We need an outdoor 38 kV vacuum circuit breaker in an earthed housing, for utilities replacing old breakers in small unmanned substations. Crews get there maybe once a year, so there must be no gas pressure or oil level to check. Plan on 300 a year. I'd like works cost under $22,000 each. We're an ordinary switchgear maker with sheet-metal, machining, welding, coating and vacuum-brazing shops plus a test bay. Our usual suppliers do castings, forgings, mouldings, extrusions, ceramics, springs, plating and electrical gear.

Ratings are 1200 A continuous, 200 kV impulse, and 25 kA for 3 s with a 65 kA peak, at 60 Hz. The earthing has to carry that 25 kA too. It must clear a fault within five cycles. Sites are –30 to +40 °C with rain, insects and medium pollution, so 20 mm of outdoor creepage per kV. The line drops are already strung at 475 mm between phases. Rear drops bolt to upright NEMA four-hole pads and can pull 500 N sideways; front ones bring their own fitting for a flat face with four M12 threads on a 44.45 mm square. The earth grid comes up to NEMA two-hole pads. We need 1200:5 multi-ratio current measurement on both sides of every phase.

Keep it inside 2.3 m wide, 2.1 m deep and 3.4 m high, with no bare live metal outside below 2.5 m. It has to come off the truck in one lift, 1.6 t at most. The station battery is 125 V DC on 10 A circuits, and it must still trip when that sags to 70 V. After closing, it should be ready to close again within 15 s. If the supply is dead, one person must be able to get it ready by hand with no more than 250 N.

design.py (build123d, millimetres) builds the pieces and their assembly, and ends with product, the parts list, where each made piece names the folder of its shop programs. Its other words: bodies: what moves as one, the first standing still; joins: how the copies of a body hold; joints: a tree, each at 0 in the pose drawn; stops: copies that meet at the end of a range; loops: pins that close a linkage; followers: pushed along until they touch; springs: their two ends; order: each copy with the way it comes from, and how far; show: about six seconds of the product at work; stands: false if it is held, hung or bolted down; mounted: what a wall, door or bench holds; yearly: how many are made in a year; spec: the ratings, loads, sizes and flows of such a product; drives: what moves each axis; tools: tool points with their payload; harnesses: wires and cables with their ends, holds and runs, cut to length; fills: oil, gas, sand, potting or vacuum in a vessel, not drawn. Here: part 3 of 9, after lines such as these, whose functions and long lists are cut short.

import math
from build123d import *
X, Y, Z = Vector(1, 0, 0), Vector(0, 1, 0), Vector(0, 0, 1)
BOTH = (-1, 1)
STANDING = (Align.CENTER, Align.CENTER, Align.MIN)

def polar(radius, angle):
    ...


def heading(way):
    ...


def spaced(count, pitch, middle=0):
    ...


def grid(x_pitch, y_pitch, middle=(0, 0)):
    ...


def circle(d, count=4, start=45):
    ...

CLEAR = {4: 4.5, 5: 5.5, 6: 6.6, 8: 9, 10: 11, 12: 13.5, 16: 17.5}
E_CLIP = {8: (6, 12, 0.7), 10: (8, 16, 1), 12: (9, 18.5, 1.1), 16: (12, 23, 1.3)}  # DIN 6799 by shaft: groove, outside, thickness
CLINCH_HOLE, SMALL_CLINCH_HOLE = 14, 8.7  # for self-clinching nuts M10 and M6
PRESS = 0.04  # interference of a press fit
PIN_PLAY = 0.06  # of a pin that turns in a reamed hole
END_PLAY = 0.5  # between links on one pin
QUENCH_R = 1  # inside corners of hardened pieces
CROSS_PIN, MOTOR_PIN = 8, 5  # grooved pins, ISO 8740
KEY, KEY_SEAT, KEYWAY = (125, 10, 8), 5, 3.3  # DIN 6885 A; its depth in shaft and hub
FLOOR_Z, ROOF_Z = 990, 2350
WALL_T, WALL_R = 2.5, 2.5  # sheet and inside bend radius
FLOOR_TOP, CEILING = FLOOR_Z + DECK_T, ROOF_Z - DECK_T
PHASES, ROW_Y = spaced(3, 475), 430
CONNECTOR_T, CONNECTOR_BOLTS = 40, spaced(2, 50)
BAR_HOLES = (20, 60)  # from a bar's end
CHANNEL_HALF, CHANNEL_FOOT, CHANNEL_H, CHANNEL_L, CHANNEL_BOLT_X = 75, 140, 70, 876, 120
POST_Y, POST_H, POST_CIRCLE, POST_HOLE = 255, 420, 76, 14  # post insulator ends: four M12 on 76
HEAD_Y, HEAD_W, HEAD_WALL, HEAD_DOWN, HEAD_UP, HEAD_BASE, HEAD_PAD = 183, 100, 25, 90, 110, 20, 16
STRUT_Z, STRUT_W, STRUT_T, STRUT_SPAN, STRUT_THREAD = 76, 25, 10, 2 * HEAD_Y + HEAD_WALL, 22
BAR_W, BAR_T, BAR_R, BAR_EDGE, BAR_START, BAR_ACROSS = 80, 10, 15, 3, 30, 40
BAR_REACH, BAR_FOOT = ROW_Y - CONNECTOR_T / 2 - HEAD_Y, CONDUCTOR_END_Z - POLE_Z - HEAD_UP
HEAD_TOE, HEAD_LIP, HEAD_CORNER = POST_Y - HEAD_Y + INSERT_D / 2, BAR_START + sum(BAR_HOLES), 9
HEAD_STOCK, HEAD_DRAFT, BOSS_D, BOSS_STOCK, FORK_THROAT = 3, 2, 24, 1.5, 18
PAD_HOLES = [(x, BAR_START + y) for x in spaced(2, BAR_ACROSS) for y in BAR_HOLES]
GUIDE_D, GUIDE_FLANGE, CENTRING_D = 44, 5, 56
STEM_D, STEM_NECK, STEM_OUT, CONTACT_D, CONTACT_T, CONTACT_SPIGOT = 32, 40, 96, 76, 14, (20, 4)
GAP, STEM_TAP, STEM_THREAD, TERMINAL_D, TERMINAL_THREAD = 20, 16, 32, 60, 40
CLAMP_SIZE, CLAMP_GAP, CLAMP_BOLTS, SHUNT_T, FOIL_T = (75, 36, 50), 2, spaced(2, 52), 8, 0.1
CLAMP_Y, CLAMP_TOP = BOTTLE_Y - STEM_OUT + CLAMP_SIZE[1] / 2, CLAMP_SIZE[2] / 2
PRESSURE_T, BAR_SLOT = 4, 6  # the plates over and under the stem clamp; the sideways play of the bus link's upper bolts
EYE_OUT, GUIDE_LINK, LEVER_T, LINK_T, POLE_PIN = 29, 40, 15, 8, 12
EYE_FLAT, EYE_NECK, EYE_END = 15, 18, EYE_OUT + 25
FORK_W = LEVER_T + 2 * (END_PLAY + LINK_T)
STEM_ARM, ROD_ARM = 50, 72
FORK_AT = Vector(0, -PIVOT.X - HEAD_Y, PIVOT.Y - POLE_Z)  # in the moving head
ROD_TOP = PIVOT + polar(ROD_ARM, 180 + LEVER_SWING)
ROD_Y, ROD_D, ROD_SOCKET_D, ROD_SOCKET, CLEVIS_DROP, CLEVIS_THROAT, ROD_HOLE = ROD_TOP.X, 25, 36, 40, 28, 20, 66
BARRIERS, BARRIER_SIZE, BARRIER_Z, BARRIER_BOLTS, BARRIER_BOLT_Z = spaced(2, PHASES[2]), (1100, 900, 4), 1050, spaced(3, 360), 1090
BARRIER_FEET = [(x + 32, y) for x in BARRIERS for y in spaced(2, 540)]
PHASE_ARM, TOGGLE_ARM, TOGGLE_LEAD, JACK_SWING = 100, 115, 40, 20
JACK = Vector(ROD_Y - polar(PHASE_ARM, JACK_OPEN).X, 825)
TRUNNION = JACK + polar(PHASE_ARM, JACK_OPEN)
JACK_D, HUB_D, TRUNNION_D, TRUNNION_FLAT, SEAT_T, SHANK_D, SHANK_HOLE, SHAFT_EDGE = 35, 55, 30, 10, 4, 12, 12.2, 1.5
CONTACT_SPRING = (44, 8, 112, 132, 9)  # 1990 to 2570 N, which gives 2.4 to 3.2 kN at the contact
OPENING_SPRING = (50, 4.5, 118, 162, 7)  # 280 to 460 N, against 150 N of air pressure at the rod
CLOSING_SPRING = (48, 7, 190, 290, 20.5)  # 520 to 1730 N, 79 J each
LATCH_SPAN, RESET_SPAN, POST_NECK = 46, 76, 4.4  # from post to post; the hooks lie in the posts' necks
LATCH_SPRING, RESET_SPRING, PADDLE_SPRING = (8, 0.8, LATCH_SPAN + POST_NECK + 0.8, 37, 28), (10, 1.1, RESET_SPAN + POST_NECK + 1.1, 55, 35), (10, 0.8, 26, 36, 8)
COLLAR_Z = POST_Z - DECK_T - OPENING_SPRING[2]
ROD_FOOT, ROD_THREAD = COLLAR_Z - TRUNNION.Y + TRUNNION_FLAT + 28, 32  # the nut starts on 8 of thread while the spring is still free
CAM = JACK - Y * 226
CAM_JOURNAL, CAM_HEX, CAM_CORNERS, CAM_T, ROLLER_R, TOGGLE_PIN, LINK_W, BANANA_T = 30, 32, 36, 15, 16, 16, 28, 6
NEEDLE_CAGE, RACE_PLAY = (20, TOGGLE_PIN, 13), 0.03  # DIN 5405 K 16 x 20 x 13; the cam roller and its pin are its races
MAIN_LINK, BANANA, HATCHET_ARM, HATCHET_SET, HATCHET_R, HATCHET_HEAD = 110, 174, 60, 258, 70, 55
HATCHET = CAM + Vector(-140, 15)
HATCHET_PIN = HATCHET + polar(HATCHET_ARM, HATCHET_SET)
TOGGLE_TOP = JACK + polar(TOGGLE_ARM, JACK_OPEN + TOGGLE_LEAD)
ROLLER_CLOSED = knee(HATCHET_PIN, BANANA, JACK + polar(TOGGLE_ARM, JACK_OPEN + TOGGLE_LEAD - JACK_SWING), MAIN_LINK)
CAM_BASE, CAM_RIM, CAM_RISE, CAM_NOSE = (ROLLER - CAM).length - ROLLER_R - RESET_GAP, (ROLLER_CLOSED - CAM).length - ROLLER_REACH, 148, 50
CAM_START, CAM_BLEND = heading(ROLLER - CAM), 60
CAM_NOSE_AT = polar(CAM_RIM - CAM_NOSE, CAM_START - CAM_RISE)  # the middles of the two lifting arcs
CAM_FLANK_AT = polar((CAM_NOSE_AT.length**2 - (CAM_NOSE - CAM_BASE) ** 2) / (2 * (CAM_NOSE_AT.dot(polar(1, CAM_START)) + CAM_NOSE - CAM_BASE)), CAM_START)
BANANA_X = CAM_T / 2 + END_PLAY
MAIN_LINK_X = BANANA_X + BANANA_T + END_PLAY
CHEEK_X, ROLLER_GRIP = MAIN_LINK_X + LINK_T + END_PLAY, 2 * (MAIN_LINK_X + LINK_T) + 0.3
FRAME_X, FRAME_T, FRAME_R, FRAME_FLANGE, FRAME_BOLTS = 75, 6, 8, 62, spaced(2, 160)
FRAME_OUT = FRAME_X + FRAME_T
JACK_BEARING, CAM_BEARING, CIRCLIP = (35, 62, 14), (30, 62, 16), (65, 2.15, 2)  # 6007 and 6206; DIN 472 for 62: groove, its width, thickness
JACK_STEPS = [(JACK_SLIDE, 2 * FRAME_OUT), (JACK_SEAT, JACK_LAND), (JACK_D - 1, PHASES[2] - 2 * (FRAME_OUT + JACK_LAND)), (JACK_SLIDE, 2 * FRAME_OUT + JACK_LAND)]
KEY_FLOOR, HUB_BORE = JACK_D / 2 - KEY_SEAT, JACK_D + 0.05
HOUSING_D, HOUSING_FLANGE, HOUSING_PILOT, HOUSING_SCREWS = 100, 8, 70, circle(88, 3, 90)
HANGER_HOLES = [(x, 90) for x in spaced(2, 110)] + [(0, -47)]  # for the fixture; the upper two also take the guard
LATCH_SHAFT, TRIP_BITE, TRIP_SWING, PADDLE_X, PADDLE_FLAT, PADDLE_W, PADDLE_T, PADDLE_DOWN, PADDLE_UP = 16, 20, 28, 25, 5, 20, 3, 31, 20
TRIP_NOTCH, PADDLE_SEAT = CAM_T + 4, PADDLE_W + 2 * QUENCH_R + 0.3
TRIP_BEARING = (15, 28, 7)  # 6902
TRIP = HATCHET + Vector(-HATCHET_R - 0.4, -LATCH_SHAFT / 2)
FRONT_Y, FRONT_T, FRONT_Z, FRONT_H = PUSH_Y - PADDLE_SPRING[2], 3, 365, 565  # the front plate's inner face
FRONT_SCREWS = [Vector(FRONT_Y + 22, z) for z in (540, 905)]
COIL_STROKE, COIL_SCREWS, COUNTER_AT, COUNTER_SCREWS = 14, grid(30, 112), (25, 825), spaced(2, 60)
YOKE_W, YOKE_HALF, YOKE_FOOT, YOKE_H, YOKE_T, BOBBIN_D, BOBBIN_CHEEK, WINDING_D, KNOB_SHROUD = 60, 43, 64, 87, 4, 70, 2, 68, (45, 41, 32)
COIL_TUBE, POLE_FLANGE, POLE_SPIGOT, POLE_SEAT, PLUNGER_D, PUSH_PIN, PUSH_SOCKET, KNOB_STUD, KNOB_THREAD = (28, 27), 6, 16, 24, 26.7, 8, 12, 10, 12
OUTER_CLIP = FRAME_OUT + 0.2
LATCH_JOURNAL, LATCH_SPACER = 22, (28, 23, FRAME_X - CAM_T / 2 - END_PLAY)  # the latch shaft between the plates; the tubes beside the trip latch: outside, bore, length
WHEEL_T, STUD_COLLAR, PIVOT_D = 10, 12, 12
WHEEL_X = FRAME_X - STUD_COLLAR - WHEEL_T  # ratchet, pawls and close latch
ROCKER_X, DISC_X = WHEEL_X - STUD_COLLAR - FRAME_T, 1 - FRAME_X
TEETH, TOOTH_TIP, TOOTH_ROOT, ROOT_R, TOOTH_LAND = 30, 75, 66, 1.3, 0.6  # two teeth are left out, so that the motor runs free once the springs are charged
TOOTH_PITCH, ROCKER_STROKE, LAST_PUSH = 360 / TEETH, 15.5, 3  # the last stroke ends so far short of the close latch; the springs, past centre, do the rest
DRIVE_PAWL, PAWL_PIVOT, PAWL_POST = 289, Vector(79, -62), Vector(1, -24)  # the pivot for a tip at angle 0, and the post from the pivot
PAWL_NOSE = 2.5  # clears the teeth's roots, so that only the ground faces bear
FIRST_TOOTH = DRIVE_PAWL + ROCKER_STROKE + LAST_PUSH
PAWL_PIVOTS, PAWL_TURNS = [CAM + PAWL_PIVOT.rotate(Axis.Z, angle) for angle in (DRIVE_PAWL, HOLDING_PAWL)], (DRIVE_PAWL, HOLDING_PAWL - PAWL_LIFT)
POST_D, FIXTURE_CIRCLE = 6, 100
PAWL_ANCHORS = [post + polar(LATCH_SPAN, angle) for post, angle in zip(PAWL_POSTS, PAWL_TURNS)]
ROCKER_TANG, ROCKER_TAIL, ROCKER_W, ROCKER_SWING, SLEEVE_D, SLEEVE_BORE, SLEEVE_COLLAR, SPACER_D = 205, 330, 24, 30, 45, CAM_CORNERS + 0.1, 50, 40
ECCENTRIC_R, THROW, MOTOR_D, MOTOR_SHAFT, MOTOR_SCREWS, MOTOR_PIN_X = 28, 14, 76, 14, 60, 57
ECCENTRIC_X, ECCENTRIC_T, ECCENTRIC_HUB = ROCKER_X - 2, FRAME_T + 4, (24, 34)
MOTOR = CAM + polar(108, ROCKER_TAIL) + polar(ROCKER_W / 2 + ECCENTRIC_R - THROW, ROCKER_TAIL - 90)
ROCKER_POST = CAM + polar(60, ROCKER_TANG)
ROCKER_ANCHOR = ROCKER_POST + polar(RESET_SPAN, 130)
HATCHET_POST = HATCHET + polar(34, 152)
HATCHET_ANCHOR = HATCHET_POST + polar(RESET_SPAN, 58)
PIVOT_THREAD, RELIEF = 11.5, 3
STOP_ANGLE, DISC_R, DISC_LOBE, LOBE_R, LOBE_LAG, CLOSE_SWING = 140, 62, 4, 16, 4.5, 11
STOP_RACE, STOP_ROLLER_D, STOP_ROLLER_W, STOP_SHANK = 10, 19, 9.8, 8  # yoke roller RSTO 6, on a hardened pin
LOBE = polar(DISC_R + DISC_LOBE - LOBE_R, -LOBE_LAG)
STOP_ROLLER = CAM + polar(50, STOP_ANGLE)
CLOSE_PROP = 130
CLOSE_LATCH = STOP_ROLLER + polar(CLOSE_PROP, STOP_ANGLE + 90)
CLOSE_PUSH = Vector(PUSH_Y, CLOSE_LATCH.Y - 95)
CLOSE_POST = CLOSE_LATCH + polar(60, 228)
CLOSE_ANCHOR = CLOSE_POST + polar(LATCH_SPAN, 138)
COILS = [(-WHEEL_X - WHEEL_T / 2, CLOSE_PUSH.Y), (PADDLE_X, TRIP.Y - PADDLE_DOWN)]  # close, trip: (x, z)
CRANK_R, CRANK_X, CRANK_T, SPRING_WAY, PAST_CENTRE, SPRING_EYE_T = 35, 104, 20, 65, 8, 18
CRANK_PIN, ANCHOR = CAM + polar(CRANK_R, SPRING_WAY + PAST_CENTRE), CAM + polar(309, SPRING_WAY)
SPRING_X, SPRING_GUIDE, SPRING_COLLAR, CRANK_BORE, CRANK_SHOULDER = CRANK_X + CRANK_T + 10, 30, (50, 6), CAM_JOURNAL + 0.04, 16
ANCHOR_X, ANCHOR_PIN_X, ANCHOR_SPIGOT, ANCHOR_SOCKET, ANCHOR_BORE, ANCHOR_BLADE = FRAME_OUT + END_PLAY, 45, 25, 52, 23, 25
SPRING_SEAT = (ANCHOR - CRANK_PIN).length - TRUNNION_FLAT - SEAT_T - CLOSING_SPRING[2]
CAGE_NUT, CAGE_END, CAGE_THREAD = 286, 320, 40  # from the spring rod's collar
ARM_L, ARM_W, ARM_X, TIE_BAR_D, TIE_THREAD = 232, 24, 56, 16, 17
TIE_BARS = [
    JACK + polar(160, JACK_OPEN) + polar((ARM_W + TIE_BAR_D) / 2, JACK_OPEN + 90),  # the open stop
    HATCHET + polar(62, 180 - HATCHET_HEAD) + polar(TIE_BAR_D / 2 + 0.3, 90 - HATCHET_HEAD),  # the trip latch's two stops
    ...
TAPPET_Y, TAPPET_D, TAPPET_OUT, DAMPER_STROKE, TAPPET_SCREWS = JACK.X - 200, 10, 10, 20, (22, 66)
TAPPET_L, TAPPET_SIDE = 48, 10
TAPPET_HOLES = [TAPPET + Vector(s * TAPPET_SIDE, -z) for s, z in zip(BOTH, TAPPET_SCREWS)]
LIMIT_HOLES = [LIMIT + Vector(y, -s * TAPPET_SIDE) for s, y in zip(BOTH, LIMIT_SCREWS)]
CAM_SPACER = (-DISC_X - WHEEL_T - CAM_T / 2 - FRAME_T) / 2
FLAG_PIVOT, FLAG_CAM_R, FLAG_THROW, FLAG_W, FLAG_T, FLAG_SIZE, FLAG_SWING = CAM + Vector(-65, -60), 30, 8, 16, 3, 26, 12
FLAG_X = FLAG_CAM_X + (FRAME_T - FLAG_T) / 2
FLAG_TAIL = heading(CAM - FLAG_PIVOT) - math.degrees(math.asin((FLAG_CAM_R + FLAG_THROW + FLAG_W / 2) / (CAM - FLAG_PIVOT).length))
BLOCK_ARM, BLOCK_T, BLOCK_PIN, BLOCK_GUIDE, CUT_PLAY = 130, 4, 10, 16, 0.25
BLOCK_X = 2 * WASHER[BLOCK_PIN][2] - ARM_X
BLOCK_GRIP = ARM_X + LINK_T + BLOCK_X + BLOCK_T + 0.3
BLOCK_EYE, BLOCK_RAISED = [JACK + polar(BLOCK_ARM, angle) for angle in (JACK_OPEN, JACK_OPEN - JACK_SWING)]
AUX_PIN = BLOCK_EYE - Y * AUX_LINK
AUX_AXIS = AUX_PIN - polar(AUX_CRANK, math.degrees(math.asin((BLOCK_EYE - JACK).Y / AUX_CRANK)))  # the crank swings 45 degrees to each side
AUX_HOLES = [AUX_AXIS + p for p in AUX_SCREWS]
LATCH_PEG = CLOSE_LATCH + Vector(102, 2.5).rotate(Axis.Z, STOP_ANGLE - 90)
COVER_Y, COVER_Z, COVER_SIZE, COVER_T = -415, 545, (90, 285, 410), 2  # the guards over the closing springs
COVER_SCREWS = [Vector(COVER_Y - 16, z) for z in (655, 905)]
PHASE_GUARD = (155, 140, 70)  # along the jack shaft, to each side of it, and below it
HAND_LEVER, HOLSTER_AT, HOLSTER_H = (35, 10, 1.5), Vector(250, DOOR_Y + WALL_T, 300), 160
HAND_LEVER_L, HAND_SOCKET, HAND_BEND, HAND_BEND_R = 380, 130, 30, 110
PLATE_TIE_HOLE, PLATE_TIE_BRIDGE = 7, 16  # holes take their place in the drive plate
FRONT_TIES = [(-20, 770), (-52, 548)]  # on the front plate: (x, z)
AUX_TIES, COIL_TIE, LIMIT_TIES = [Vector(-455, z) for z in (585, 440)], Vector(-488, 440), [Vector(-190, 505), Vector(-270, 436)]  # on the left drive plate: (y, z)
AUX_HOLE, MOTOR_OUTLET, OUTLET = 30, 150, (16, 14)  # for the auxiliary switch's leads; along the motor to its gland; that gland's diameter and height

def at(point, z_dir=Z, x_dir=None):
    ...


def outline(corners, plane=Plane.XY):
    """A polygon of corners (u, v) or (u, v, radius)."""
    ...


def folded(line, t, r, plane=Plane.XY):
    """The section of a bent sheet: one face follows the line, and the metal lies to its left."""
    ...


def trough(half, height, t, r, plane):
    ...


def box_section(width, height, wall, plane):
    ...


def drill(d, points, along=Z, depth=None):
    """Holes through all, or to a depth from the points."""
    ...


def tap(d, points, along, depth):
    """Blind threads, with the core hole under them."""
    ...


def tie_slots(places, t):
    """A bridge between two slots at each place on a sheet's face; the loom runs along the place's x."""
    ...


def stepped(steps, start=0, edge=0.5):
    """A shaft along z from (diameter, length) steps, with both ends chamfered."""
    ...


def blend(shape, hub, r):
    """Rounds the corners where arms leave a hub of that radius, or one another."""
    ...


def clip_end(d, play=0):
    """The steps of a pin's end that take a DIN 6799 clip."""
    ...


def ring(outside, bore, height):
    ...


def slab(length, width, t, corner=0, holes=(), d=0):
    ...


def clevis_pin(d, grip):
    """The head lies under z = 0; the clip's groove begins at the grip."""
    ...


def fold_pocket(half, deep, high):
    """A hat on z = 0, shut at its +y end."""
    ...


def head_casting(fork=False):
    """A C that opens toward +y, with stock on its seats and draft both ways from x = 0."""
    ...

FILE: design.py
def head_throat():
    """The section of what is milled out of the C."""
    floor, pad, out = HEAD_BASE - HEAD_DOWN, HEAD_UP - HEAD_PAD, HEAD_TOE + 2
    return outline([(HEAD_WALL, floor, HEAD_CORNER), (out, floor, HEAD_CORNER), (out, pad, HEAD_CORNER), (HEAD_WALL, pad, HEAD_CORNER)], Plane.YZ)


def pole_head(fork=False):
    """Machined: the interrupter's seat on y = 0, the post's below and the bus link's above."""
    add(head_casting(fork))
    extrude(outline([(0, -HEAD_DOWN), (HEAD_Y, -HEAD_DOWN), (HEAD_Y, HEAD_UP), (0, HEAD_UP)], Plane.YZ), HEAD_W, both=True, mode=Mode.INTERSECT)
    extrude(head_throat(), HEAD_W, both=True, mode=Mode.SUBTRACT)
    drill(POST_HOLE, [p + Vector(0, POST_Y - HEAD_Y, -HEAD_DOWN) for p in circle(POST_CIRCLE)], depth=HEAD_BASE)
    drill(CLEAR[12], [(*p, HEAD_UP) for p in PAD_HOLES], depth=HEAD_PAD)
    tap(10, [(x, HEAD_WALL / 2, z) for x, z in grid(HEAD_W, 2 * STRUT_Z)], X, STRUT_THREAD)


def make_fixed_head():
    with BuildPart() as piece:
        pole_head()
        drill(CLEAR[STEM_TAP], [(0, 0, 0)], Y)
    return piece.part


def make_moving_head():
    with BuildPart() as piece:
        pole_head(fork=True)
        with Locations(*[at(FORK_AT + X * (s * FORK_W / 2), s * X) for s in BOTH]):
            Cylinder(BOSS_D / 2 + 1, 2 * BOSS_STOCK, align=STANDING, mode=Mode.SUBTRACT)
        with Locations(FORK_AT - Z * FORK_THROAT):
            Box(LEVER_T + 2 * END_PLAY, 80, 40, align=STANDING, mode=Mode.SUBTRACT)
        drill(POLE_PIN, [FORK_AT], X)
        drill(CENTRING_D, [(0, 0, 0)], Y, HEAD_WALL)
    return piece.part


def make_strut():
    return slab(STRUT_SPAN + STRUT_W + 6, STRUT_W, STRUT_T, 0, [(x, 0) for x in spaced(2, STRUT_SPAN)], CLEAR[10])


def make_bus_link():
    """A hundred foils of 0.1, press-welded at both ends. The bend and the slots keep growth, shock and misalignment off the porcelain."""
    middle = BAR_REACH - BAR_T / 2
    with BuildPart() as piece:
        with BuildLine(Plane.YZ) as path:
            FilletPolyline((BAR_START, BAR_T / 2), (middle, BAR_T / 2), (middle, BAR_FOOT + sum(BAR_HOLES)), radius=BAR_R + BAR_T / 2)
        with BuildSketch(Plane((0, BAR_START, BAR_T / 2), X, Y)):
            RectangleRounded(BAR_W, BAR_T, BAR_EDGE)
        sweep(path=path.line)
        drill(CLEAR[12], PAD_HOLES)
        with BuildSketch(Plane.XZ.offset(-BAR_REACH)), Locations(*[(x, BAR_FOOT + z) for x in CONNECTOR_BOLTS for z in BAR_HOLES]):
            SlotCenterToCenter(BAR_SLOT, CLEAR[12])
        extrude(amount=BAR_T, mode=Mode.SUBTRACT)
    return piece.part


def make_stem_clamp():
    with BuildPart() as piece:
        Box(*CLAMP_SIZE)
        fillet(piece.edges().filter_by(Axis.Z), 5)
        drill(STEM_D, [(0, 0, 0)], Y)
        Box(*CLAMP_SIZE[:2], CLAMP_GAP, align=(Align.MIN, Align.CENTER, Align.CENTER), mode=Mode.SUBTRACT)
        drill(CLEAR[8], [(x, 0) for x in CLAMP_BOLTS])
    return piece.part


def make_pressure_plate():
    """Spreads the clamp bolts' 2 x 15 kN over the soft copper, at 12 MPa."""
    return slab(*CLAMP_SIZE[:2], PRESSURE_T, 5, [(x, 0) for x in CLAMP_BOLTS], CLEAR[8])


def make_shunt():
    """Eighty foils of 0.1, press-welded at both ends; the loop rolls as the stem moves."""
    clamp, top = -CLAMP_Y - HEAD_Y, HEAD_UP - HEAD_PAD
    with BuildPart() as piece:
        extrude(folded([(clamp - CLAMP_SIZE[1] / 2, CLAMP_TOP), (158, CLAMP_TOP), (158, top), (HEAD_WALL + HEAD_CORNER + 1, top)], SHUNT_T, 22, Plane.YZ), CLAMP_SIZE[0] / 2, both=True)
        drill(CLEAR[12], [(*p, top) for p in PAD_HOLES], depth=SHUNT_T)
        drill(CLEAR[8], [(x, clamp, CLAMP_TOP) for x in CLAMP_BOLTS], depth=SHUNT_T)
    return piece.part


def cut_flats(across, start, length):
    """Two flats square to x on a shaft along z."""
    with Locations(*[(s * (across / 2 + 20), 0, start) for s in BOTH]):
        Box(40, 80, length, align=STANDING, mode=Mode.SUBTRACT)


def make_eye_bolt():
    with BuildPart() as piece:
        stepped([(28, 12 + EYE_NECK), (STEM_TAP - 3, RELIEF), (STEM_TAP, EYE_END - EYE_NECK - RELIEF)], -12, 1.5)
        cut_flats(LEVER_T, -EYE_FLAT, 2 * EYE_FLAT)
        drill(POLE_PIN, [(0, 0, 0)], X)
    return piece.part


def link(length, width, t, pin):
    with BuildPart() as piece:
        with BuildSketch(), Locations((length / 2, 0)):
            SlotCenterToCenter(length, width)
        extrude(amount=t)
        drill(pin, [(0, 0), (length, 0)])
    return piece.part


def lobed(*lobes):
    """The outline drawn taut round circles (centre, radius), given anticlockwise."""
    with BuildSketch() as shape:
        corners = []
        for (a, ra), (b, rb) in zip(lobes, lobes[1:] + lobes[:1]):
            side = heading(b - a) - math.degrees(math.acos((ra - rb) / (b - a).length))
            corners += [a + polar(ra, side), b + polar(rb, side)]
        with BuildLine():
            for k in range(0, len(corners), 2):
                flank = Line(corners[k], corners[k + 1])
                TangentArc(corners[k + 1], corners[(k + 2) % len(corners)], tangent=flank % 1)
        make_face()
    return shape.sketch


def make_guide_link():
    return link(GUIDE_LINK, 26, LINK_T, POLE_PIN)


def make_angled_lever():
    with BuildPart() as piece:
        extrude(lobed((Vector(), 15), (Y * STEM_ARM, 14), (X * -ROD_ARM, 14)), LEVER_T / 2, both=True)
        drill(POLE_PIN, [(0, 0), (0, STEM_ARM), (-ROD_ARM, 0)])
    return piece.part


def make_pole_pin():
    return clevis_pin(POLE_PIN, FORK_W + 0.3)


def make_rod_clevis():
    foot = -CLEVIS_DROP - ROD_SOCKET
    with BuildPart() as piece:
        stepped([(ROD_SOCKET_D, 15 - foot)], foot, 2)
        cut_flats(FORK_W, -15, 30)
        with Locations((0, 0, -CLEVIS_THROAT)):
            Box(LEVER_T + 2 * END_PLAY, ROD_SOCKET_D, 40, align=STANDING, mode=Mode.SUBTRACT)
        drill(ROD_D + 0.2, [(0, 0, foot)], depth=ROD_SOCKET)
        drill(POLE_PIN, [(0, 0, 0)], X)
        drill(CROSS_PIN, [(0, 0, foot + ROD_SOCKET / 2)], X)
    return piece.part


def make_drive_rod():
    length = ROD_TOP.Y - CLEVIS_DROP - COLLAR_Z
    with BuildPart() as piece:
        Cylinder(ROD_D / 2, length, align=STANDING)
        drill(CROSS_PIN, [(0, 0, ROD_SOCKET / 2), (0, 0, length - ROD_SOCKET / 2)], X)
    return piece.part


def make_rod_foot():
    """z = 0 on the collar, which seats the opening spring above and the contact spring below. The nut on its M12 end sets the wipe."""
    collar = COLLAR_Z - TRUNNION.Y - TRUNNION_FLAT - SEAT_T - CONTACT_SPRING[2]
    guide = CONTACT_SPRING[2] - 14
    with BuildPart() as piece:
        stepped([(SHANK_D, ROD_FOOT - collar - guide), (25, guide), (55, collar), (ROD_SOCKET_D, ROD_SOCKET)], -ROD_FOOT, 1)
        drill(ROD_D + 0.2, [(0, 0, ROD_SOCKET)], depth=ROD_SOCKET)
        drill(CROSS_PIN, [(0, 0, ROD_SOCKET / 2)], X)
    return piece.part


def coil(spring):
    outside, wire, length, *_ = spring
    return ring(outside, outside - 2 * wire, length)


def make_contact_spring():
    return coil(CONTACT_SPRING)


def make_opening_spring():
    return coil(OPENING_SPRING)


def make_spring_seat():
    return ring(CONTACT_SPRING[0], SHANK_D + 0.5, SEAT_T)


def make_trunnion():
    half = CHEEK_X + LINK_T
    with BuildPart() as piece:
        stepped([(TRUNNION_D - 0.08, 2 * half)], -half)
        cut_flats(2 * TRUNNION_FLAT, END_PLAY - CHEEK_X, 2 * (CHEEK_X - END_PLAY))
        drill(SHANK_HOLE, [(0, 0, 0)], X)
    return piece.part


def make_barrier():
    return slab(*BARRIER_SIZE, 25, [(y, BARRIER_BOLT_Z - BARRIER_Z - BARRIER_SIZE[1] / 2) for y in BARRIER_BOLTS], CLEAR[8])


def make_barrier_angle():
    face = BARRIER_SIZE[2] / 2
    with BuildPart() as piece:
        extrude(folded([(face, BARRIER_BOLT_Z - FLOOR_TOP + 30), (face, 0), (48, 0)], WALL_T, WALL_R, Plane.XZ), BARRIER_BOLTS[-1] + 25, both=True)
        drill(CLEAR[8], [(0, y, BARRIER_BOLT_Z - FLOOR_TOP) for y in BARRIER_BOLTS], X)
        drill(CLEAR[8], [(x - BARRIERS[0], y) for x, y in BARRIER_FEET[:2]])
    return piece.part


# ---------------------------------------------------------------- jack shaft
def make_jack_shaft():
    with BuildPart() as piece:
        stepped(JACK_STEPS[:0:-1] + JACK_STEPS, -PHASES[2] - FRAME_OUT, SHAFT_EDGE)
        with BuildSketch(Plane.YZ.offset(KEY_FLOOR)), Locations(*[(0, x) for x in PHASES]):
            SlotOverall(*KEY[:2], rotation=90)
        extrude(amount=KEY[2], mode=Mode.SUBTRACT)
    return piece.part


def make_hub_key():  # the middle one drives both outer poles: 508 N m, 84 MPa on its flank
    with BuildPart() as piece:
        with BuildSketch():
            SlotOverall(*KEY[:2])
        extrude(amount=KEY[2])
    return piece.part


def make_hub_screw():  # ISO 4026 M8 x 10, on the key
    with BuildPart() as piece:
        stepped([(8, 10)], -10, 0.6)
        with BuildSketch():
            RegularPolygon(2, 6, major_radius=False)
        extrude(amount=-4, mode=Mode.SUBTRACT)
    return piece.part


def make_lever_hub():
    end = [(50, 7), (41, 1)]  # it touches only the bearing's inner ring
    with BuildPart() as piece:
        stepped([*reversed(end), (HUB_D, 2 * FRAME_OUT - 16), *end], -FRAME_OUT)
        Hole(HUB_BORE / 2)
        Box(JACK_D / 2 + KEYWAY, KEY[1], 2 * FRAME_OUT, align=(Align.MIN, Align.CENTER, Align.CENTER), mode=Mode.SUBTRACT)
        drill(8, [(HUB_D / 2, 0, 0)], X, HUB_D / 2)
    return piece.part


def cheek(*more):
    with BuildPart() as piece:
        extrude(lobed((Vector(), 40), (X * PHASE_ARM, 25), *[(point, 19) for point in more]), LINK_T)
        Hole(HUB_D / 2 + 0.1)
        drill(TRUNNION_D, [(PHASE_ARM, 0)])
        if more:
            drill(TOGGLE_PIN, more)
    return piece.part


def make_phase_cheek():
    return cheek()


def make_centre_cheek():
    return cheek(polar(TOGGLE_ARM, TOGGLE_LEAD))


def make_stop_arm():
    """Meets the open stop. The right one works the damper and the auxiliary switch, the left one the flag and the blocking link."""
    with BuildPart() as piece:
        with BuildSketch() as shape:
            Rectangle(ARM_L, ARM_W, align=(Align.MIN, Align.CENTER))
            add(lobed((Vector(), 40), (X * PHASE_ARM, 28)))
            fillet(shape.vertices().group_by(Axis.X)[-2], 30)
        extrude(amount=LINK_T)
        Hole(HUB_D / 2 + 0.1)
        drill(TRUNNION_D + 2, [(PHASE_ARM, 0)])
        drill(BLOCK_PIN + CUT_PLAY, [(BLOCK_ARM, 0)])
    return piece.part


def make_flag():
    return slab(FLAG_SIZE, ARM_W + 6, 2, 2)


def bearing_ring(bearing, outer):
    bore, outside, width = bearing
    race = bore + 0.32 * (outside - bore)
    return ring(outside, race + 0.1, width) if outer else ring(race, bore, width)


def bearing_housing(bearing):
    """Its pilot enters the plate; the bearing sits between a shoulder on z = 0 and a circlip."""
    _, outside, width = bearing
    with BuildPart() as piece:
        stepped([(HOUSING_PILOT - 0.04, FRAME_T - 0.5), (HOUSING_D, HOUSING_FLANGE), (outside + 12, width + 5 - HOUSING_FLANGE)], 0.5 - FRAME_T)
        Hole(outside / 2 - 4)
        Cylinder(outside / 2, 2 * width, align=STANDING, mode=Mode.SUBTRACT)
        chamfer(piece.edges().group_by(Axis.Z)[-1].sort_by(SortBy.RADIUS)[0], 0.5)
        with Locations((0, 0, width)):
            Cylinder(CIRCLIP[0] / 2, CIRCLIP[1], align=STANDING, mode=Mode.SUBTRACT)
        drill(CLEAR[6], HOUSING_SCREWS)
    return piece.part


def make_jack_housing():
    return bearing_housing(JACK_BEARING)


def make_cam_housing():
    return bearing_housing(CAM_BEARING)


def hanging_plate(lower_edge, shafts):
    """A plate about the jack shaft, with a flange toward +z that bolts under the floor."""
    top, half = FLOOR_Z - JACK.Y, FRAME_BOLTS[1] + 25
    shoulder = top - FRAME_T - FRAME_R
    extrude(outline([(half, shoulder), (-half, shoulder), *lower_edge]), FRAME_T)
    extrude(folded([(shoulder - 10, 0), (top, 0), (top, FRAME_FLANGE)], FRAME_T, FRAME_R, Plane.YZ), half, both=True)
    drill(CLEAR[10], [(u, top, CHANNEL_BOLT_X - FRAME_X) for u in FRAME_BOLTS], Y)
    drill(HOUSING_PILOT, shafts)
    drill(6, [shaft + p for shaft in shafts for p in HOUSING_SCREWS])


def make_hanger():
    with BuildPart() as piece:
        hanging_plate([(-55, -60, 25), (55, -60, 25)], [Vector()])
        drill(CLEAR[6], HANGER_HOLES)
    return piece.part


def drive_plate(holes):
    front, low = FRONT_Y + 7 - JACK.X, FRONT_Z + 50 - JACK.Y
    hanging_plate([(front, 110, 10), (front, low, 10), (165, low, 10), (165, 90, 10)], [Vector(), CAM - JACK])
    for d, points in [(CLEAR[8], TIE_BARS), (LATCH_SHAFT, [HATCHET]), (TRIP_BEARING[1], [TRIP]), (JACK_D, [ANCHOR]), (6, FRONT_SCREWS + COVER_SCREWS), (50, [TOGGLE_TOP]), *holes]:
        drill(d, [point - JACK for point in points])


def make_right_drive_plate():
    with BuildPart() as piece:
        drive_plate([(30, [MOTOR]), (CLEAR[6], [MOTOR + p for p in grid(MOTOR_SCREWS, MOTOR_SCREWS)]), (PIVOT_D, PAWL_PIVOTS[1:]), (POST_D, [PAWL_ANCHORS[1], ROCKER_ANCHOR]),
                     (CLEAR[5], TAPPET_HOLES), (18, [AUX_PIN])])
    return piece.part

def make_left_drive_plate():
    with BuildPart() as piece:
        drive_plate([(PIVOT_D, [CLOSE_LATCH]), (POST_D, [CLOSE_ANCHOR, HATCHET_ANCHOR]), (CLEAR[5], LIMIT_HOLES + AUX_HOLES), (AUX_HOLE, [AUX_AXIS]), (CLEAR[8], [FLAG_PIVOT]),
                     (PLATE_TIE_HOLE, [tie + way * side for tie, way in zip([*AUX_TIES, COIL_TIE, *LIMIT_TIES], (X, X, X, X, Y)) for side in spaced(2, PLATE_TIE_BRIDGE)])])
        mirror(about=Plane.XY, mode=Mode.REPLACE)
    return piece.part


def make_tie_bar():
    with BuildPart() as piece:
        stepped([(TIE_BAR_D, 2 * FRAME_X)], -FRAME_X)
        tap(8, [(0, 0, s * FRAME_X) for s in BOTH], Z, TIE_THREAD)
    return piece.part


def make_front_plate():
    """The outer face on y = 0; a window for each flag, and a notch for the hand-charging tang."""
    with BuildPart() as piece:
        extrude(trough(FRAME_OUT + FRONT_T, 38, FRONT_T, FRONT_T, Plane.XY), FRONT_H)
        low, high = [p.Y - FRONT_Z for p in FRONT_SCREWS]
        extrude(outline([(20, low + 20, 5), (40, low + 20), (40, high - 20), (20, high - 20, 5)], Plane.YZ), 2 * FRAME_OUT, both=True, mode=Mode.SUBTRACT)
        drill(CLEAR[6], [(0, p.X - FRONT_Y + FRONT_T, p.Y - FRONT_Z) for p in FRONT_SCREWS], X)
        drill(POLE_SPIGOT + CUT_PLAY, [(x, 0, z - FRONT_Z) for x, z in COILS], Y)
        drill(5, [(x + side, 0, z + up - FRONT_Z) for x, z in COILS for side, up in COIL_SCREWS], Y)
        drill(5, [(COUNTER_AT[0], 0, COUNTER_AT[1] + up - FRONT_Z) for up in COUNTER_SCREWS], Y)
        drill(POST_D, [(PADDLE_X, 0, TRIP.Y + PADDLE_UP - FRONT_Z)], Y)
        with BuildSketch(Plane.XZ):
            with Locations((-ARM_X, JACK.Y - FRONT_Z)):
                RectangleRounded(FLAG_SIZE + 2, 116, 4)
            with Locations((FLAG_X + FLAG_SIZE / 2, FLAG_PIVOT.Y - 22 - FRONT_Z)):
                RectangleRounded(FLAG_SIZE + 2, 66, 4)
            with Locations((ROCKER_X + FRAME_T / 2, 0)):
                RectangleRounded(40, 2 * (COILS[1][1] - YOKE_FOOT - FRONT_Z), 8)
        extrude(amount=-FRONT_T, mode=Mode.SUBTRACT)
        tie_slots([at((x, 0, z - FRONT_Z), -Y, Z) for x, z in FRONT_TIES], FRONT_T)
    return piece.part


# ---------------------------------------------------------------- cam shaft and closing springs
def make_cam_shaft():
    half = CRANK_X + CRANK_T
    with BuildPart() as piece:
        stepped([(CAM_JOURNAL, 2 * half)], -half, SHAFT_EDGE)
        with BuildSketch():
            RegularPolygon(CAM_HEX / 2, 6, major_radius=False)
            Circle(CAM_CORNERS / 2, mode=Mode.INTERSECT)
        extrude(amount=FRAME_OUT, both=True)
        drill(CROSS_PIN, [(0, 0, s * (CRANK_X + CRANK_T / 2)) for s in BOTH], Y)
    return piece.part


def broach_hexagon():
    with BuildSketch() as shape:
        RegularPolygon(CAM_HEX / 2 + 0.05, 6, major_radius=False, rotation=SPRING_WAY + PAST_CENTRE)
        fillet(shape.vertices(), 2 * QUENCH_R)
    extrude(shape.sketch, CAM_T, both=True, mode=Mode.SUBTRACT)


def make_closing_cam():
    """From the recess, two arcs lift the roller onto the rim, where it rides while the springs are charged again."""
    start, top, cliff = CAM_START, CAM_START - CAM_RISE, heading(ROLLER_CLOSED - CAM) - 5
    blend = CAM_NOSE_AT + (CAM_NOSE_AT - CAM_FLANK_AT).normalized() * CAM_NOSE
    hollow = ROLLER_R + 2
    with BuildPart() as piece:
        with BuildSketch():
            with BuildLine():
                lift = TangentArc(polar(CAM_BASE, start), blend, tangent=polar(1, start - 90))
                TangentArc(blend, polar(CAM_RIM, top), tangent=lift % 1)
                ThreePointArc(polar(CAM_RIM, top), polar(CAM_RIM, top - 90), polar(CAM_RIM, cliff))
                recess = JernArc(polar(CAM_BASE, start), polar(1, start + 90), hollow, -105)
                Line(recess @ 1, polar(CAM_RIM, cliff))
            make_face()
        extrude(amount=CAM_T / 2, both=True)
        broach_hexagon()
        drill(CLEAR[8], [polar(FIXTURE_CIRCLE / 2, top - 75 * k) for k in range(3)])
    return piece.part


def make_ratchet_wheel(first=FIRST_TOOTH):
    points = [polar(r, first + k * TOOTH_PITCH + land) for k in range(TEETH - 2) for r, land in ((TOOTH_ROOT, 0), (TOOTH_TIP, 0), (TOOTH_TIP, TOOTH_LAND))]
    with BuildPart() as piece:
        with BuildSketch() as shape:
            with BuildLine():
                gap = CenterArc((0, 0), TOOTH_ROOT + 1, first - 2 * TOOTH_PITCH, 2 * TOOTH_PITCH)
                Polyline(gap @ 1, *points[1:], gap @ 0)
            make_face()
            fillet([p for p in shape.vertices() if p.center().length < TOOTH_TIP - 1], ROOT_R)
        extrude(amount=WHEEL_T, dir=Z)
        broach_hexagon()
        drill(CLEAR[8], circle(FIXTURE_CIRCLE, 3, 0))
    return piece.part


def make_stop_disc():
    """Carries the stop roller; its lobe reaches the motor's limit switch only when the springs are past centre, and changes it over 4 degrees later."""
    with BuildPart() as piece:
        with BuildSketch():
            Circle(DISC_R)
            with Locations(LOBE):
                Circle(LOBE_R)
        extrude(amount=WHEEL_T)
        broach_hexagon()
        drill(STOP_SHANK, [STOP_ROLLER - CAM])
    return piece.part


def make_stop_roller():
    with BuildPart() as piece:
        add(ring(STOP_ROLLER_D, STOP_RACE, STOP_ROLLER_W))
        chamfer(piece.edges().filter_by(GeomType.CIRCLE), 0.5)
    return piece.part


def make_stop_pin(stock=0):
    """z = 0 on the stop disc, into which it is pressed; the roller's needles run on it."""
    with BuildPart() as piece:
        stepped([(STOP_SHANK + PRESS + 2 * stock, WHEEL_T - 0.5), (STOP_RACE - RACE_PLAY + 2 * stock, STOP_ROLLER_W + 0.3), (14, 1.5)], 0.5 - WHEEL_T, 0.5 + stock / 3)
        under_head = piece.edges().filter_by(GeomType.CIRCLE).filter_by_position(Axis.Z, STOP_ROLLER_W, STOP_ROLLER_W + 0.5)
        fillet(under_head.sort_by(SortBy.RADIUS)[0], 0.7 - stock)
    return piece.part


def sleeve(*steps):
    with BuildPart() as piece:
        stepped(steps, edge=0.3)
        Hole(SLEEVE_BORE / 2)
    return piece.part


def make_disc_spacer():
    return sleeve((SPACER_D, FRAME_OUT + DISC_X))


def make_cam_spacer():
    return sleeve((SPACER_D, CAM_SPACER))


def make_rocker_sleeve():
    return sleeve((SLEEVE_COLLAR, ROCKER_X - 0.2 - CAM_T / 2), (SLEEVE_D - 0.08, WHEEL_X - ROCKER_X + 0.2))


def make_rocker_ring():
    return ring(SLEEVE_COLLAR, SLEEVE_D + 0.1, STUD_COLLAR - 0.2)


def make_ratchet_spacer():
    return sleeve((SPACER_D, FRAME_OUT - WHEEL_X - WHEEL_T))


def make_spring_crank():
    with BuildPart() as piece:
        extrude(lobed((Vector(), 25), (X * CRANK_R, 15)), CRANK_T / 2, both=True)
        Hole(CRANK_BORE / 2)
        drill(12, [(CRANK_R, 0)])
        drill(CROSS_PIN, [(0, 0, 0)], Y)
    return piece.part


def make_crank_screw():  # ISO 7379, shoulder 16 x 20, M12
    with BuildPart() as piece:
        stepped([(12, 18), (CRANK_SHOULDER - 0.05, 20), (24, 11)], -18)
        with BuildSketch(Plane.XY.offset(31)):
            RegularPolygon(4, 6, major_radius=False)
        extrude(amount=-6, mode=Mode.SUBTRACT)
    return piece.part


def make_spring_rod():
    """A lock nut on its end draws the free spring up and cages it. With the cranks at their slack centre, two more turns of the nut let the unit go on and off unloaded."""
    eye, guide = SPRING_SEAT - SPRING_COLLAR[1] + 14, CLOSING_SPRING[2] - 8
    with BuildPart() as piece:
        stepped([(SPRING_GUIDE, eye), SPRING_COLLAR, (SPRING_GUIDE, guide), (SHANK_D, CAGE_END - guide)], -14, SHAFT_EDGE)
        cut_flats(SPRING_EYE_T, -14, eye)
        drill(CRANK_SHOULDER, [(0, 0, 0)], X)
    return piece.part


def make_closing_spring():
    return coil(CLOSING_SPRING)


def make_anchor_tube():
    with BuildPart() as piece:
        stepped([(JACK_D - 0.08, 2 * ANCHOR_X)], -ANCHOR_X)
        Hole(ANCHOR_BORE / 2)
        drill(ANCHOR_SPIGOT, [(0, 0, s * ANCHOR_X) for s in BOTH], depth=ANCHOR_SOCKET)
        drill(CROSS_PIN, [(0, 0, s * ANCHOR_PIN_X) for s in BOTH], Y)
    return piece.part


def make_spring_anchor():
    seat = SPRING_X - ANCHOR_X
    with BuildPart() as piece:
        stepped([(ANCHOR_SPIGOT - PIN_PLAY, ANCHOR_SOCKET - 2), (40, seat + ANCHOR_BLADE - 1)], 2 - ANCHOR_SOCKET, 1)
        cut_flats(2 * TRUNNION_FLAT, seat - ANCHOR_BLADE, 2 * ANCHOR_BLADE)
        drill(SHANK_HOLE, [(0, 0, seat)], X)
        drill(CROSS_PIN, [(0, 0, ANCHOR_PIN_X - ANCHOR_X)], Y)
    return piece.part


# ---------------------------------------------------------------- charging gear
def make_rocker():
    """Rocks on the cam shaft and carries the drive pawl; the eccentric pushes its tail, and a hand lever fits its tang."""
    pivot, anchor = PAWL_PIVOTS[0] - CAM, PAWL_ANCHORS[0] - CAM
    with BuildPart() as piece:
        with BuildSketch() as shape:
            Circle(36)
            for end, width in ((polar(215, ROCKER_TANG), 30), (polar(130, ROCKER_TAIL), ROCKER_W), (polar(anchor.length, heading(pivot + anchor)), 32)):
                SlotCenterPoint(end / 2, end, width)
            blend(shape, 36, 8)
        extrude(amount=FRAME_T)
        Hole(SLEEVE_D / 2)
        drill(PIVOT_D, [pivot])
        drill(POST_D, [anchor, ROCKER_POST - CAM])
    return piece.part


def make_pawl(stock=0):
    tip = Vector(TOOTH_ROOT - 1.2, stock) - PAWL_PIVOT
    with BuildPart() as piece:
        extrude(outline([(tip.X, tip.Y, PAWL_NOSE), (-2, 44, 10), (-12, 6, 10), (-12, -8, 10), (-6, -32, 6), (8, -32, 6), (12, -8, 10), (12, 42, 15), (tip.X + 10, tip.Y)]), WHEEL_T, dir=Z)
        Hole(PIVOT_D / 2)
        drill(POST_D, [PAWL_POST])
    return piece.part


def make_pivot_stud():
    """z = 0 on the plate that it is pressed into."""
    with BuildPart() as piece:
        stepped([(10, PIVOT_THREAD - RELIEF), (7.7, RELIEF), (PIVOT_D + PRESS, FRAME_T - 1), (20, STUD_COLLAR - 0.1), (PIVOT_D - PIN_PLAY, WHEEL_T + 0.3), *clip_end(PIVOT_D, PIN_PLAY)],
                1 - FRAME_T - PIVOT_THREAD, 1)
    return piece.part


def make_spring_post(length):  # grooved pin with a neck, DIN 1469; z = 0 in the neck
    with BuildPart() as piece:
        stepped([(POST_D, length - 4.8), (POST_NECK, 1.6), (POST_D, 3.2)], 4 - length)
    return piece.part


def hooked_coil(spring):
    """A pulling spring: its coils, and a loop at each end."""
    outside, wire, length, *_ = spring
    with BuildPart() as piece:
        with BuildSketch(Plane.XY.offset(outside - wire)):
            Circle(outside / 2)
            Circle(outside / 2 - wire, mode=Mode.SUBTRACT)
        extrude(amount=length - 2 * (outside - wire))
        with BuildSketch(Plane.XZ), Locations((0, length / 2)):
            SlotOverall(length, outside - 0.2, rotation=90)
            SlotOverall(length - wire, outside - 2 * wire + 0.2, rotation=90, mode=Mode.SUBTRACT)
        extrude(amount=wire / 2, both=True)
    return piece.part


def make_latch_spring():
    return hooked_coil(LATCH_SPRING)


def make_reset_spring():
    return hooked_coil(RESET_SPRING)


def make_paddle_spring():
    return coil(PADDLE_SPRING)


def make_eccentric():
    with BuildPart() as piece:
        with Locations((THROW, 0)):
            Cylinder(ECCENTRIC_R, ECCENTRIC_T, align=STANDING)
        Cylinder(ECCENTRIC_HUB[0] / 2, ECCENTRIC_HUB[1], align=STANDING)
        fillet(piece.edges().filter_by(GeomType.CIRCLE).group_by(Axis.Z)[1].sort_by(SortBy.RADIUS)[0], QUENCH_R)
        Hole(MOTOR_SHAFT / 2)
        drill(MOTOR_PIN, [(0, 0, MOTOR_PIN_X - ECCENTRIC_X)], Y)
    return piece.part


def make_motor_case():
    with BuildPart() as piece:
        with BuildSketch():
            RectangleRounded(80, 80, 10)
        extrude(amount=55)
        stepped([(29.9, 4), (MOTOR_D, 175), (40, 8)], -4, 1)
        with Locations(at((0, 0, MOTOR_OUTLET), -Y)):  # its cable's gland
            Cylinder(OUTLET[0] / 2, MOTOR_D / 2 + OUTLET[1], align=STANDING)
        drill(MOTOR_SHAFT + 0.1, [(0, 0)], depth=30)
        drill(6, grid(MOTOR_SCREWS, MOTOR_SCREWS), depth=14)
    return piece.part


def make_motor_shaft():
    with BuildPart() as piece:
        stepped([(MOTOR_SHAFT - 0.02, FRAME_OUT - ROCKER_X + 29.9)], ROCKER_X - FRAME_OUT)
        drill(MOTOR_PIN, [(0, 0, MOTOR_PIN_X - FRAME_OUT)], Y)
    return piece.part


# ---------------------------------------------------------------- toggle and latches
def make_cam_roller():
    return ring(2 * ROLLER_R, NEEDLE_CAGE[0], CAM_T)


def make_main_link():
    return link(MAIN_LINK, LINK_W, LINK_T, TOGGLE_PIN)


def make_latch_link():
    return link(BANANA, LINK_W, BANANA_T, TOGGLE_PIN)


def make_link_spacer():
    return ring(22, TOGGLE_PIN + END_PLAY, 2 * MAIN_LINK_X)


def make_lever_pin():
    return clevis_pin(TOGGLE_PIN, 2 * (CHEEK_X + LINK_T) + 0.3)


def make_roller_pin(stock=0):
    """Plain, so that it can be ground through; a clip at each end."""
    end = clip_end(TOGGLE_PIN, RACE_PLAY - 2 * stock)
    with BuildPart() as piece:
        stepped([*reversed(end), (end[1][0], ROLLER_GRIP), *end], -sum(length for _, length in end), 0.5 + stock)
    return piece.part


def make_latch_pin():
    return clevis_pin(TOGGLE_PIN, 2 * (BANANA_X + BANANA_T) + 0.3)


def make_trip_latch():
    """Its head rests on the trip shaft; once past, the head's rim keeps the shaft turned until the latch is back."""
    pin = HATCHET_PIN - HATCHET
    with BuildPart() as piece:
        with BuildSketch() as shape:
            with BuildLine():
                rim = CenterArc((0, 0), HATCHET_R, 180 - HATCHET_HEAD, HATCHET_HEAD)
                Polyline(rim @ 1, (0, 0), rim @ 0)
            make_face()
            Circle(22)
            SlotCenterPoint(pin / 2, pin, 30)
            blend(shape, 22, 6)
        extrude(amount=CAM_T / 2, both=True)
        drill(LATCH_JOURNAL, [(0, 0)])
        drill(TOGGLE_PIN, [pin])
        drill(POST_D, [HATCHET_POST - HATCHET])
    return piece.part


def clipped_shaft(*clips, bearing=None, stock=0):
    """A latch's shaft, with a pair of clip grooves beginning at each distance from its middle; its ends may be stepped for a bearing."""
    groove, _, t = E_CLIP[LATCH_SHAFT]
    half, ends = FRAME_OUT + 5, [(bearing[0] + 2 * stock, bearing[2] + 5)] if bearing else []
    stepped([*ends, (LATCH_SHAFT - PIN_PLAY + 2 * stock, 2 * (half - sum(length for _, length in ends))), *ends], -half, 0.5 + stock)
    for z in [s * (x + t / 2) for s in BOTH for x in clips]:
        revolve(outline([(r, z + s * (t + 0.05) / 2) for r, s in ((groove / 2, -1), (LATCH_SHAFT, -1), (LATCH_SHAFT, 1), (groove / 2, 1))], Plane.XZ), Axis.Z, mode=Mode.SUBTRACT)


def make_latch_shaft():
    """Plain over its span, since it takes the trip latch's blow; its shoulders keep it between the plates."""
    shoulder, spigot = FRAME_X - END_PLAY / 2, (LATCH_SHAFT - PIN_PLAY, FRAME_T + 2)
    with BuildPart() as piece:
        stepped([spigot, (LATCH_JOURNAL - PIN_PLAY, 2 * shoulder), spigot], -shoulder - spigot[1])
    return piece.part


def make_latch_spacer():  # keeps the trip latch over the half round
    return ring(*LATCH_SPACER)


def make_trip_shaft():
    with BuildPart() as piece:
        clipped_shaft(OUTER_CLIP, bearing=TRIP_BEARING)
        for angle, floor, z, width in ((-TRIP_BITE, 0, 0, TRIP_NOTCH), (180, PADDLE_FLAT, PADDLE_X, PADDLE_SEAT)):
            with BuildSketch(Plane((0, 0, z), polar(1, angle), polar(1, angle - 90))), Locations((floor, 0)):
                RectangleRounded(LATCH_SHAFT, width, QUENCH_R, align=(Align.MIN, Align.CENTER))
            extrude(amount=LATCH_SHAFT, both=True, mode=Mode.SUBTRACT)
        drill(5, [(0, 0, PADDLE_X)], X)
    return piece.part


def make_trip_paddle():
    with BuildPart() as piece:
        with BuildSketch(), Locations((0, (PADDLE_UP - PADDLE_DOWN) / 2)):
            RectangleRounded(PADDLE_W, PADDLE_UP + PADDLE_DOWN + 20, 3)
        extrude(amount=PADDLE_T)
        Hole(CLEAR[5] / 2)
    return piece.part


def make_close_latch():
    """A prop under the stop roller, which bears on it in line with its pivot."""
    reach, push = CLOSE_PROP - STOP_ROLLER_D / 2 - 0.04, CLOSE_PUSH - CLOSE_LATCH
    with BuildPart() as piece:
        with BuildSketch() as shape:
            with Locations(Rot(0, 0, STOP_ANGLE - 90)):
                Polygon((0, -12), (reach, -4), (reach, 10), (0, 12), align=None)
            Circle(16)
            SlotCenterPoint((push + X * 12) / 2, push + X * 12, 20)
            with Locations(push + Y * 6):
                RectangleRounded(20, 40, 4, align=(Align.MIN, Align.CENTER))
            blend(shape, 16, 8)
        extrude(amount=WHEEL_T)
        Hole(PIVOT_D / 2)
        drill(POST_D, [CLOSE_POST - CLOSE_LATCH, LATCH_PEG - CLOSE_LATCH])
    return piece.part


def make_block_link():
    """Hangs from the stop arm, and slides on the flag's stud. While the breaker is closed, its head stands in the way of the close latch's peg."""
    near, far = [(FLAG_PIVOT - eye).length for eye in (BLOCK_EYE, BLOCK_RAISED)]
    peg = (LATCH_PEG - BLOCK_RAISED).rotate(Axis.Z, -heading(FLAG_PIVOT - BLOCK_RAISED))
    head = peg.Y - POST_D / 2 - END_PLAY
    half = [(-11, 11, 10), (10, 11, 10), (24, 6, 10), (peg.X - 24, 6, 10), (peg.X - 6, head, 5), (far + 18, head, 15)]
    with BuildPart() as piece:
        extrude(outline([(u, -v, r) for u, v, r in half] + half[::-1]), BLOCK_T)
        with BuildSketch():
            Circle((BLOCK_PIN + CUT_PLAY) / 2)
            SlotCenterPoint(((near + far) / 2, 0), (far + 2, 0), BLOCK_GUIDE + CUT_PLAY)
        extrude(amount=BLOCK_T, mode=Mode.SUBTRACT)
    return piece.part


def make_block_pin():
    return clevis_pin(BLOCK_PIN, BLOCK_GRIP)


def make_flag_stud():
    """z = 0 on the left plate. It guides the blocking link, and carries the charge flag."""
    collar, guide, groove = FRAME_X + BLOCK_X - 0.2, BLOCK_T + 0.4, clip_end(BLOCK_GUIDE)[0]
    with BuildPart() as piece:
        stepped([(22, collar), (BLOCK_GUIDE, guide), groove, (BLOCK_GUIDE, FLAG_X - BLOCK_X - guide - groove[1]), (BLOCK_PIN, FLAG_T + 0.4), *clip_end(BLOCK_PIN)])
        tap(8, [(0, 0)], Z, TIE_THREAD)
    return piece.part


def make_flag_cam():
    with BuildPart() as piece:
        with Locations(polar(FLAG_THROW, FLAG_TAIL - 90)):
            Cylinder(FLAG_CAM_R, FRAME_T, align=STANDING)
        broach_hexagon()
    return piece.part


def make_charge_flag():
    """Its weight keeps its tail up against the flag cam; the flag stands at the top of its window when the springs are charged."""
    front, top, tail = FRONT_Y + 8 - FLAG_PIVOT.X, FLAG_W / 2, polar(88, FLAG_TAIL)
    with BuildPart() as piece:
        with BuildSketch() as shape:
            Polygon((0, top), (front + 10, top), (front + 10, top - FLAG_SIZE), (0, -top), align=None)
            SlotCenterPoint(tail / 2, tail, FLAG_W)
            Circle(12)
            blend(shape, 12, 6)
        extrude(amount=FLAG_T)
        extrude(folded([(front, FLAG_SIZE), (front, 0), (front + 10, 0)], FLAG_T, FLAG_T, Plane.XZ.offset(-top)), FLAG_SIZE)
        Hole((BLOCK_PIN + CUT_PLAY) / 2)
    return piece.part


def spring_guard():
    """x = 0 on the drive plate, y = 0 on the guard's front; a slot lets the jack shaft through."""
    out, deep, high = COVER_SIZE
    extrude(folded([(2 * COVER_T, 0), (out, 0), (out, deep)], COVER_T, COVER_T), high)
    for screw in COVER_SCREWS:
        extrude(folded([(20, COVER_T), (0, COVER_T), (0, -28)], COVER_T, COVER_T, Plane.XY.offset(screw.Y - COVER_Z)), 15, both=True)
    with BuildSketch(Plane.YZ.offset(out)) as notches, Locations((-COVER_Y, -COVER_Z)):
        SlotCenterPoint(JACK + X * deep, JACK, JACK_D + 10)
        with Locations(MOTOR + Vector(-46, 46)):
            RectangleRounded(deep, high, 8, align=(Align.MIN, Align.MAX))
    extrude(notches.sketch, -COVER_T, mode=Mode.SUBTRACT)
    drill(CLEAR[6], [(0, screw.X - COVER_Y, screw.Y - COVER_Z) for screw in COVER_SCREWS], X)


def make_right_guard():
    with BuildPart() as piece:
        spring_guard()
    return piece.part


def make_left_guard():
    with BuildPart() as piece:
        spring_guard()
        mirror(about=Plane.YZ, mode=Mode.REPLACE)
    return piece.part


def make_phase_guard():
    """A trough round an outer pole's lever and springs, from its hanger to the cabinet's side; it has the hanger's axes."""
    length, half, below = PHASE_GUARD
    ear, up = HANGER_HOLES[1]
    with BuildPart() as piece:
        extrude(trough(half, FLOOR_Z - JACK.Y + below - 6, COVER_T, COVER_T, Plane((0, -below, -length))), length - 3 * COVER_T, dir=Z)
        for line in ([(half, -20), (half, 0), (ear - 12, 0)], [(12 - ear, 0), (-half, 0), (-half, -20)]):
            extrude(folded(line, COVER_T, COVER_T, Plane.XZ.offset(-up)), 25, both=True)
        drill(SMALL_CLINCH_HOLE, HANGER_HOLES[:2])
    return piece.part


def make_phase_guard_nut():
    with BuildPart() as piece:
        stepped([(SMALL_CLINCH_HOLE, 0.9), (11, 4)], -0.9, 0.1)
        Hole(3)
    return piece.part


def make_hand_lever():
    """Its short leg slips over the rocker's tang, to charge the springs with 150 N. The crank clears the doorway's sill over the rocker's whole swing."""
    with BuildPart() as piece:
        with BuildLine() as path:
            grip = Line((0, 0), (HAND_LEVER_L, 0))
            crank = JernArc(grip @ 1, X, HAND_BEND_R, HAND_BEND)
            PolarLine(crank @ 1, HAND_SOCKET, HAND_BEND)
        sweep(box_section(*HAND_LEVER, Plane.YZ), path.line)
    return piece.part


def make_lever_holster():
    with BuildPart() as piece:
        fold_pocket(HAND_LEVER[0] / 2 + 3, HAND_LEVER[1] + 4, HOLSTER_H / 2)
    return piece.part


def tappet_case(back, thick, wide, length, screws):
    """A damper's or switch's case below its tappet's tip; it is screwed on by its face at x = back."""
    with BuildPart() as piece:
        with Locations((back, 0, -TAPPET_OUT)):
            Box(thick, wide, length, align=(Align.MAX, Align.CENTER, Align.MAX))
        fillet(piece.edges().filter_by(Axis.X), 3)
        drill(TAPPET_D + 0.1, [(0, 0)], depth=TAPPET_L)
        drill(5, [(back, s * TAPPET_SIDE, -z) for s, z in zip(BOTH, screws)], X, 12)
    return piece.part


def make_damper_case():
    return tappet_case(FRAME_X - ARM_X - LINK_T / 2, 30, 32, 70, TAPPET_SCREWS)
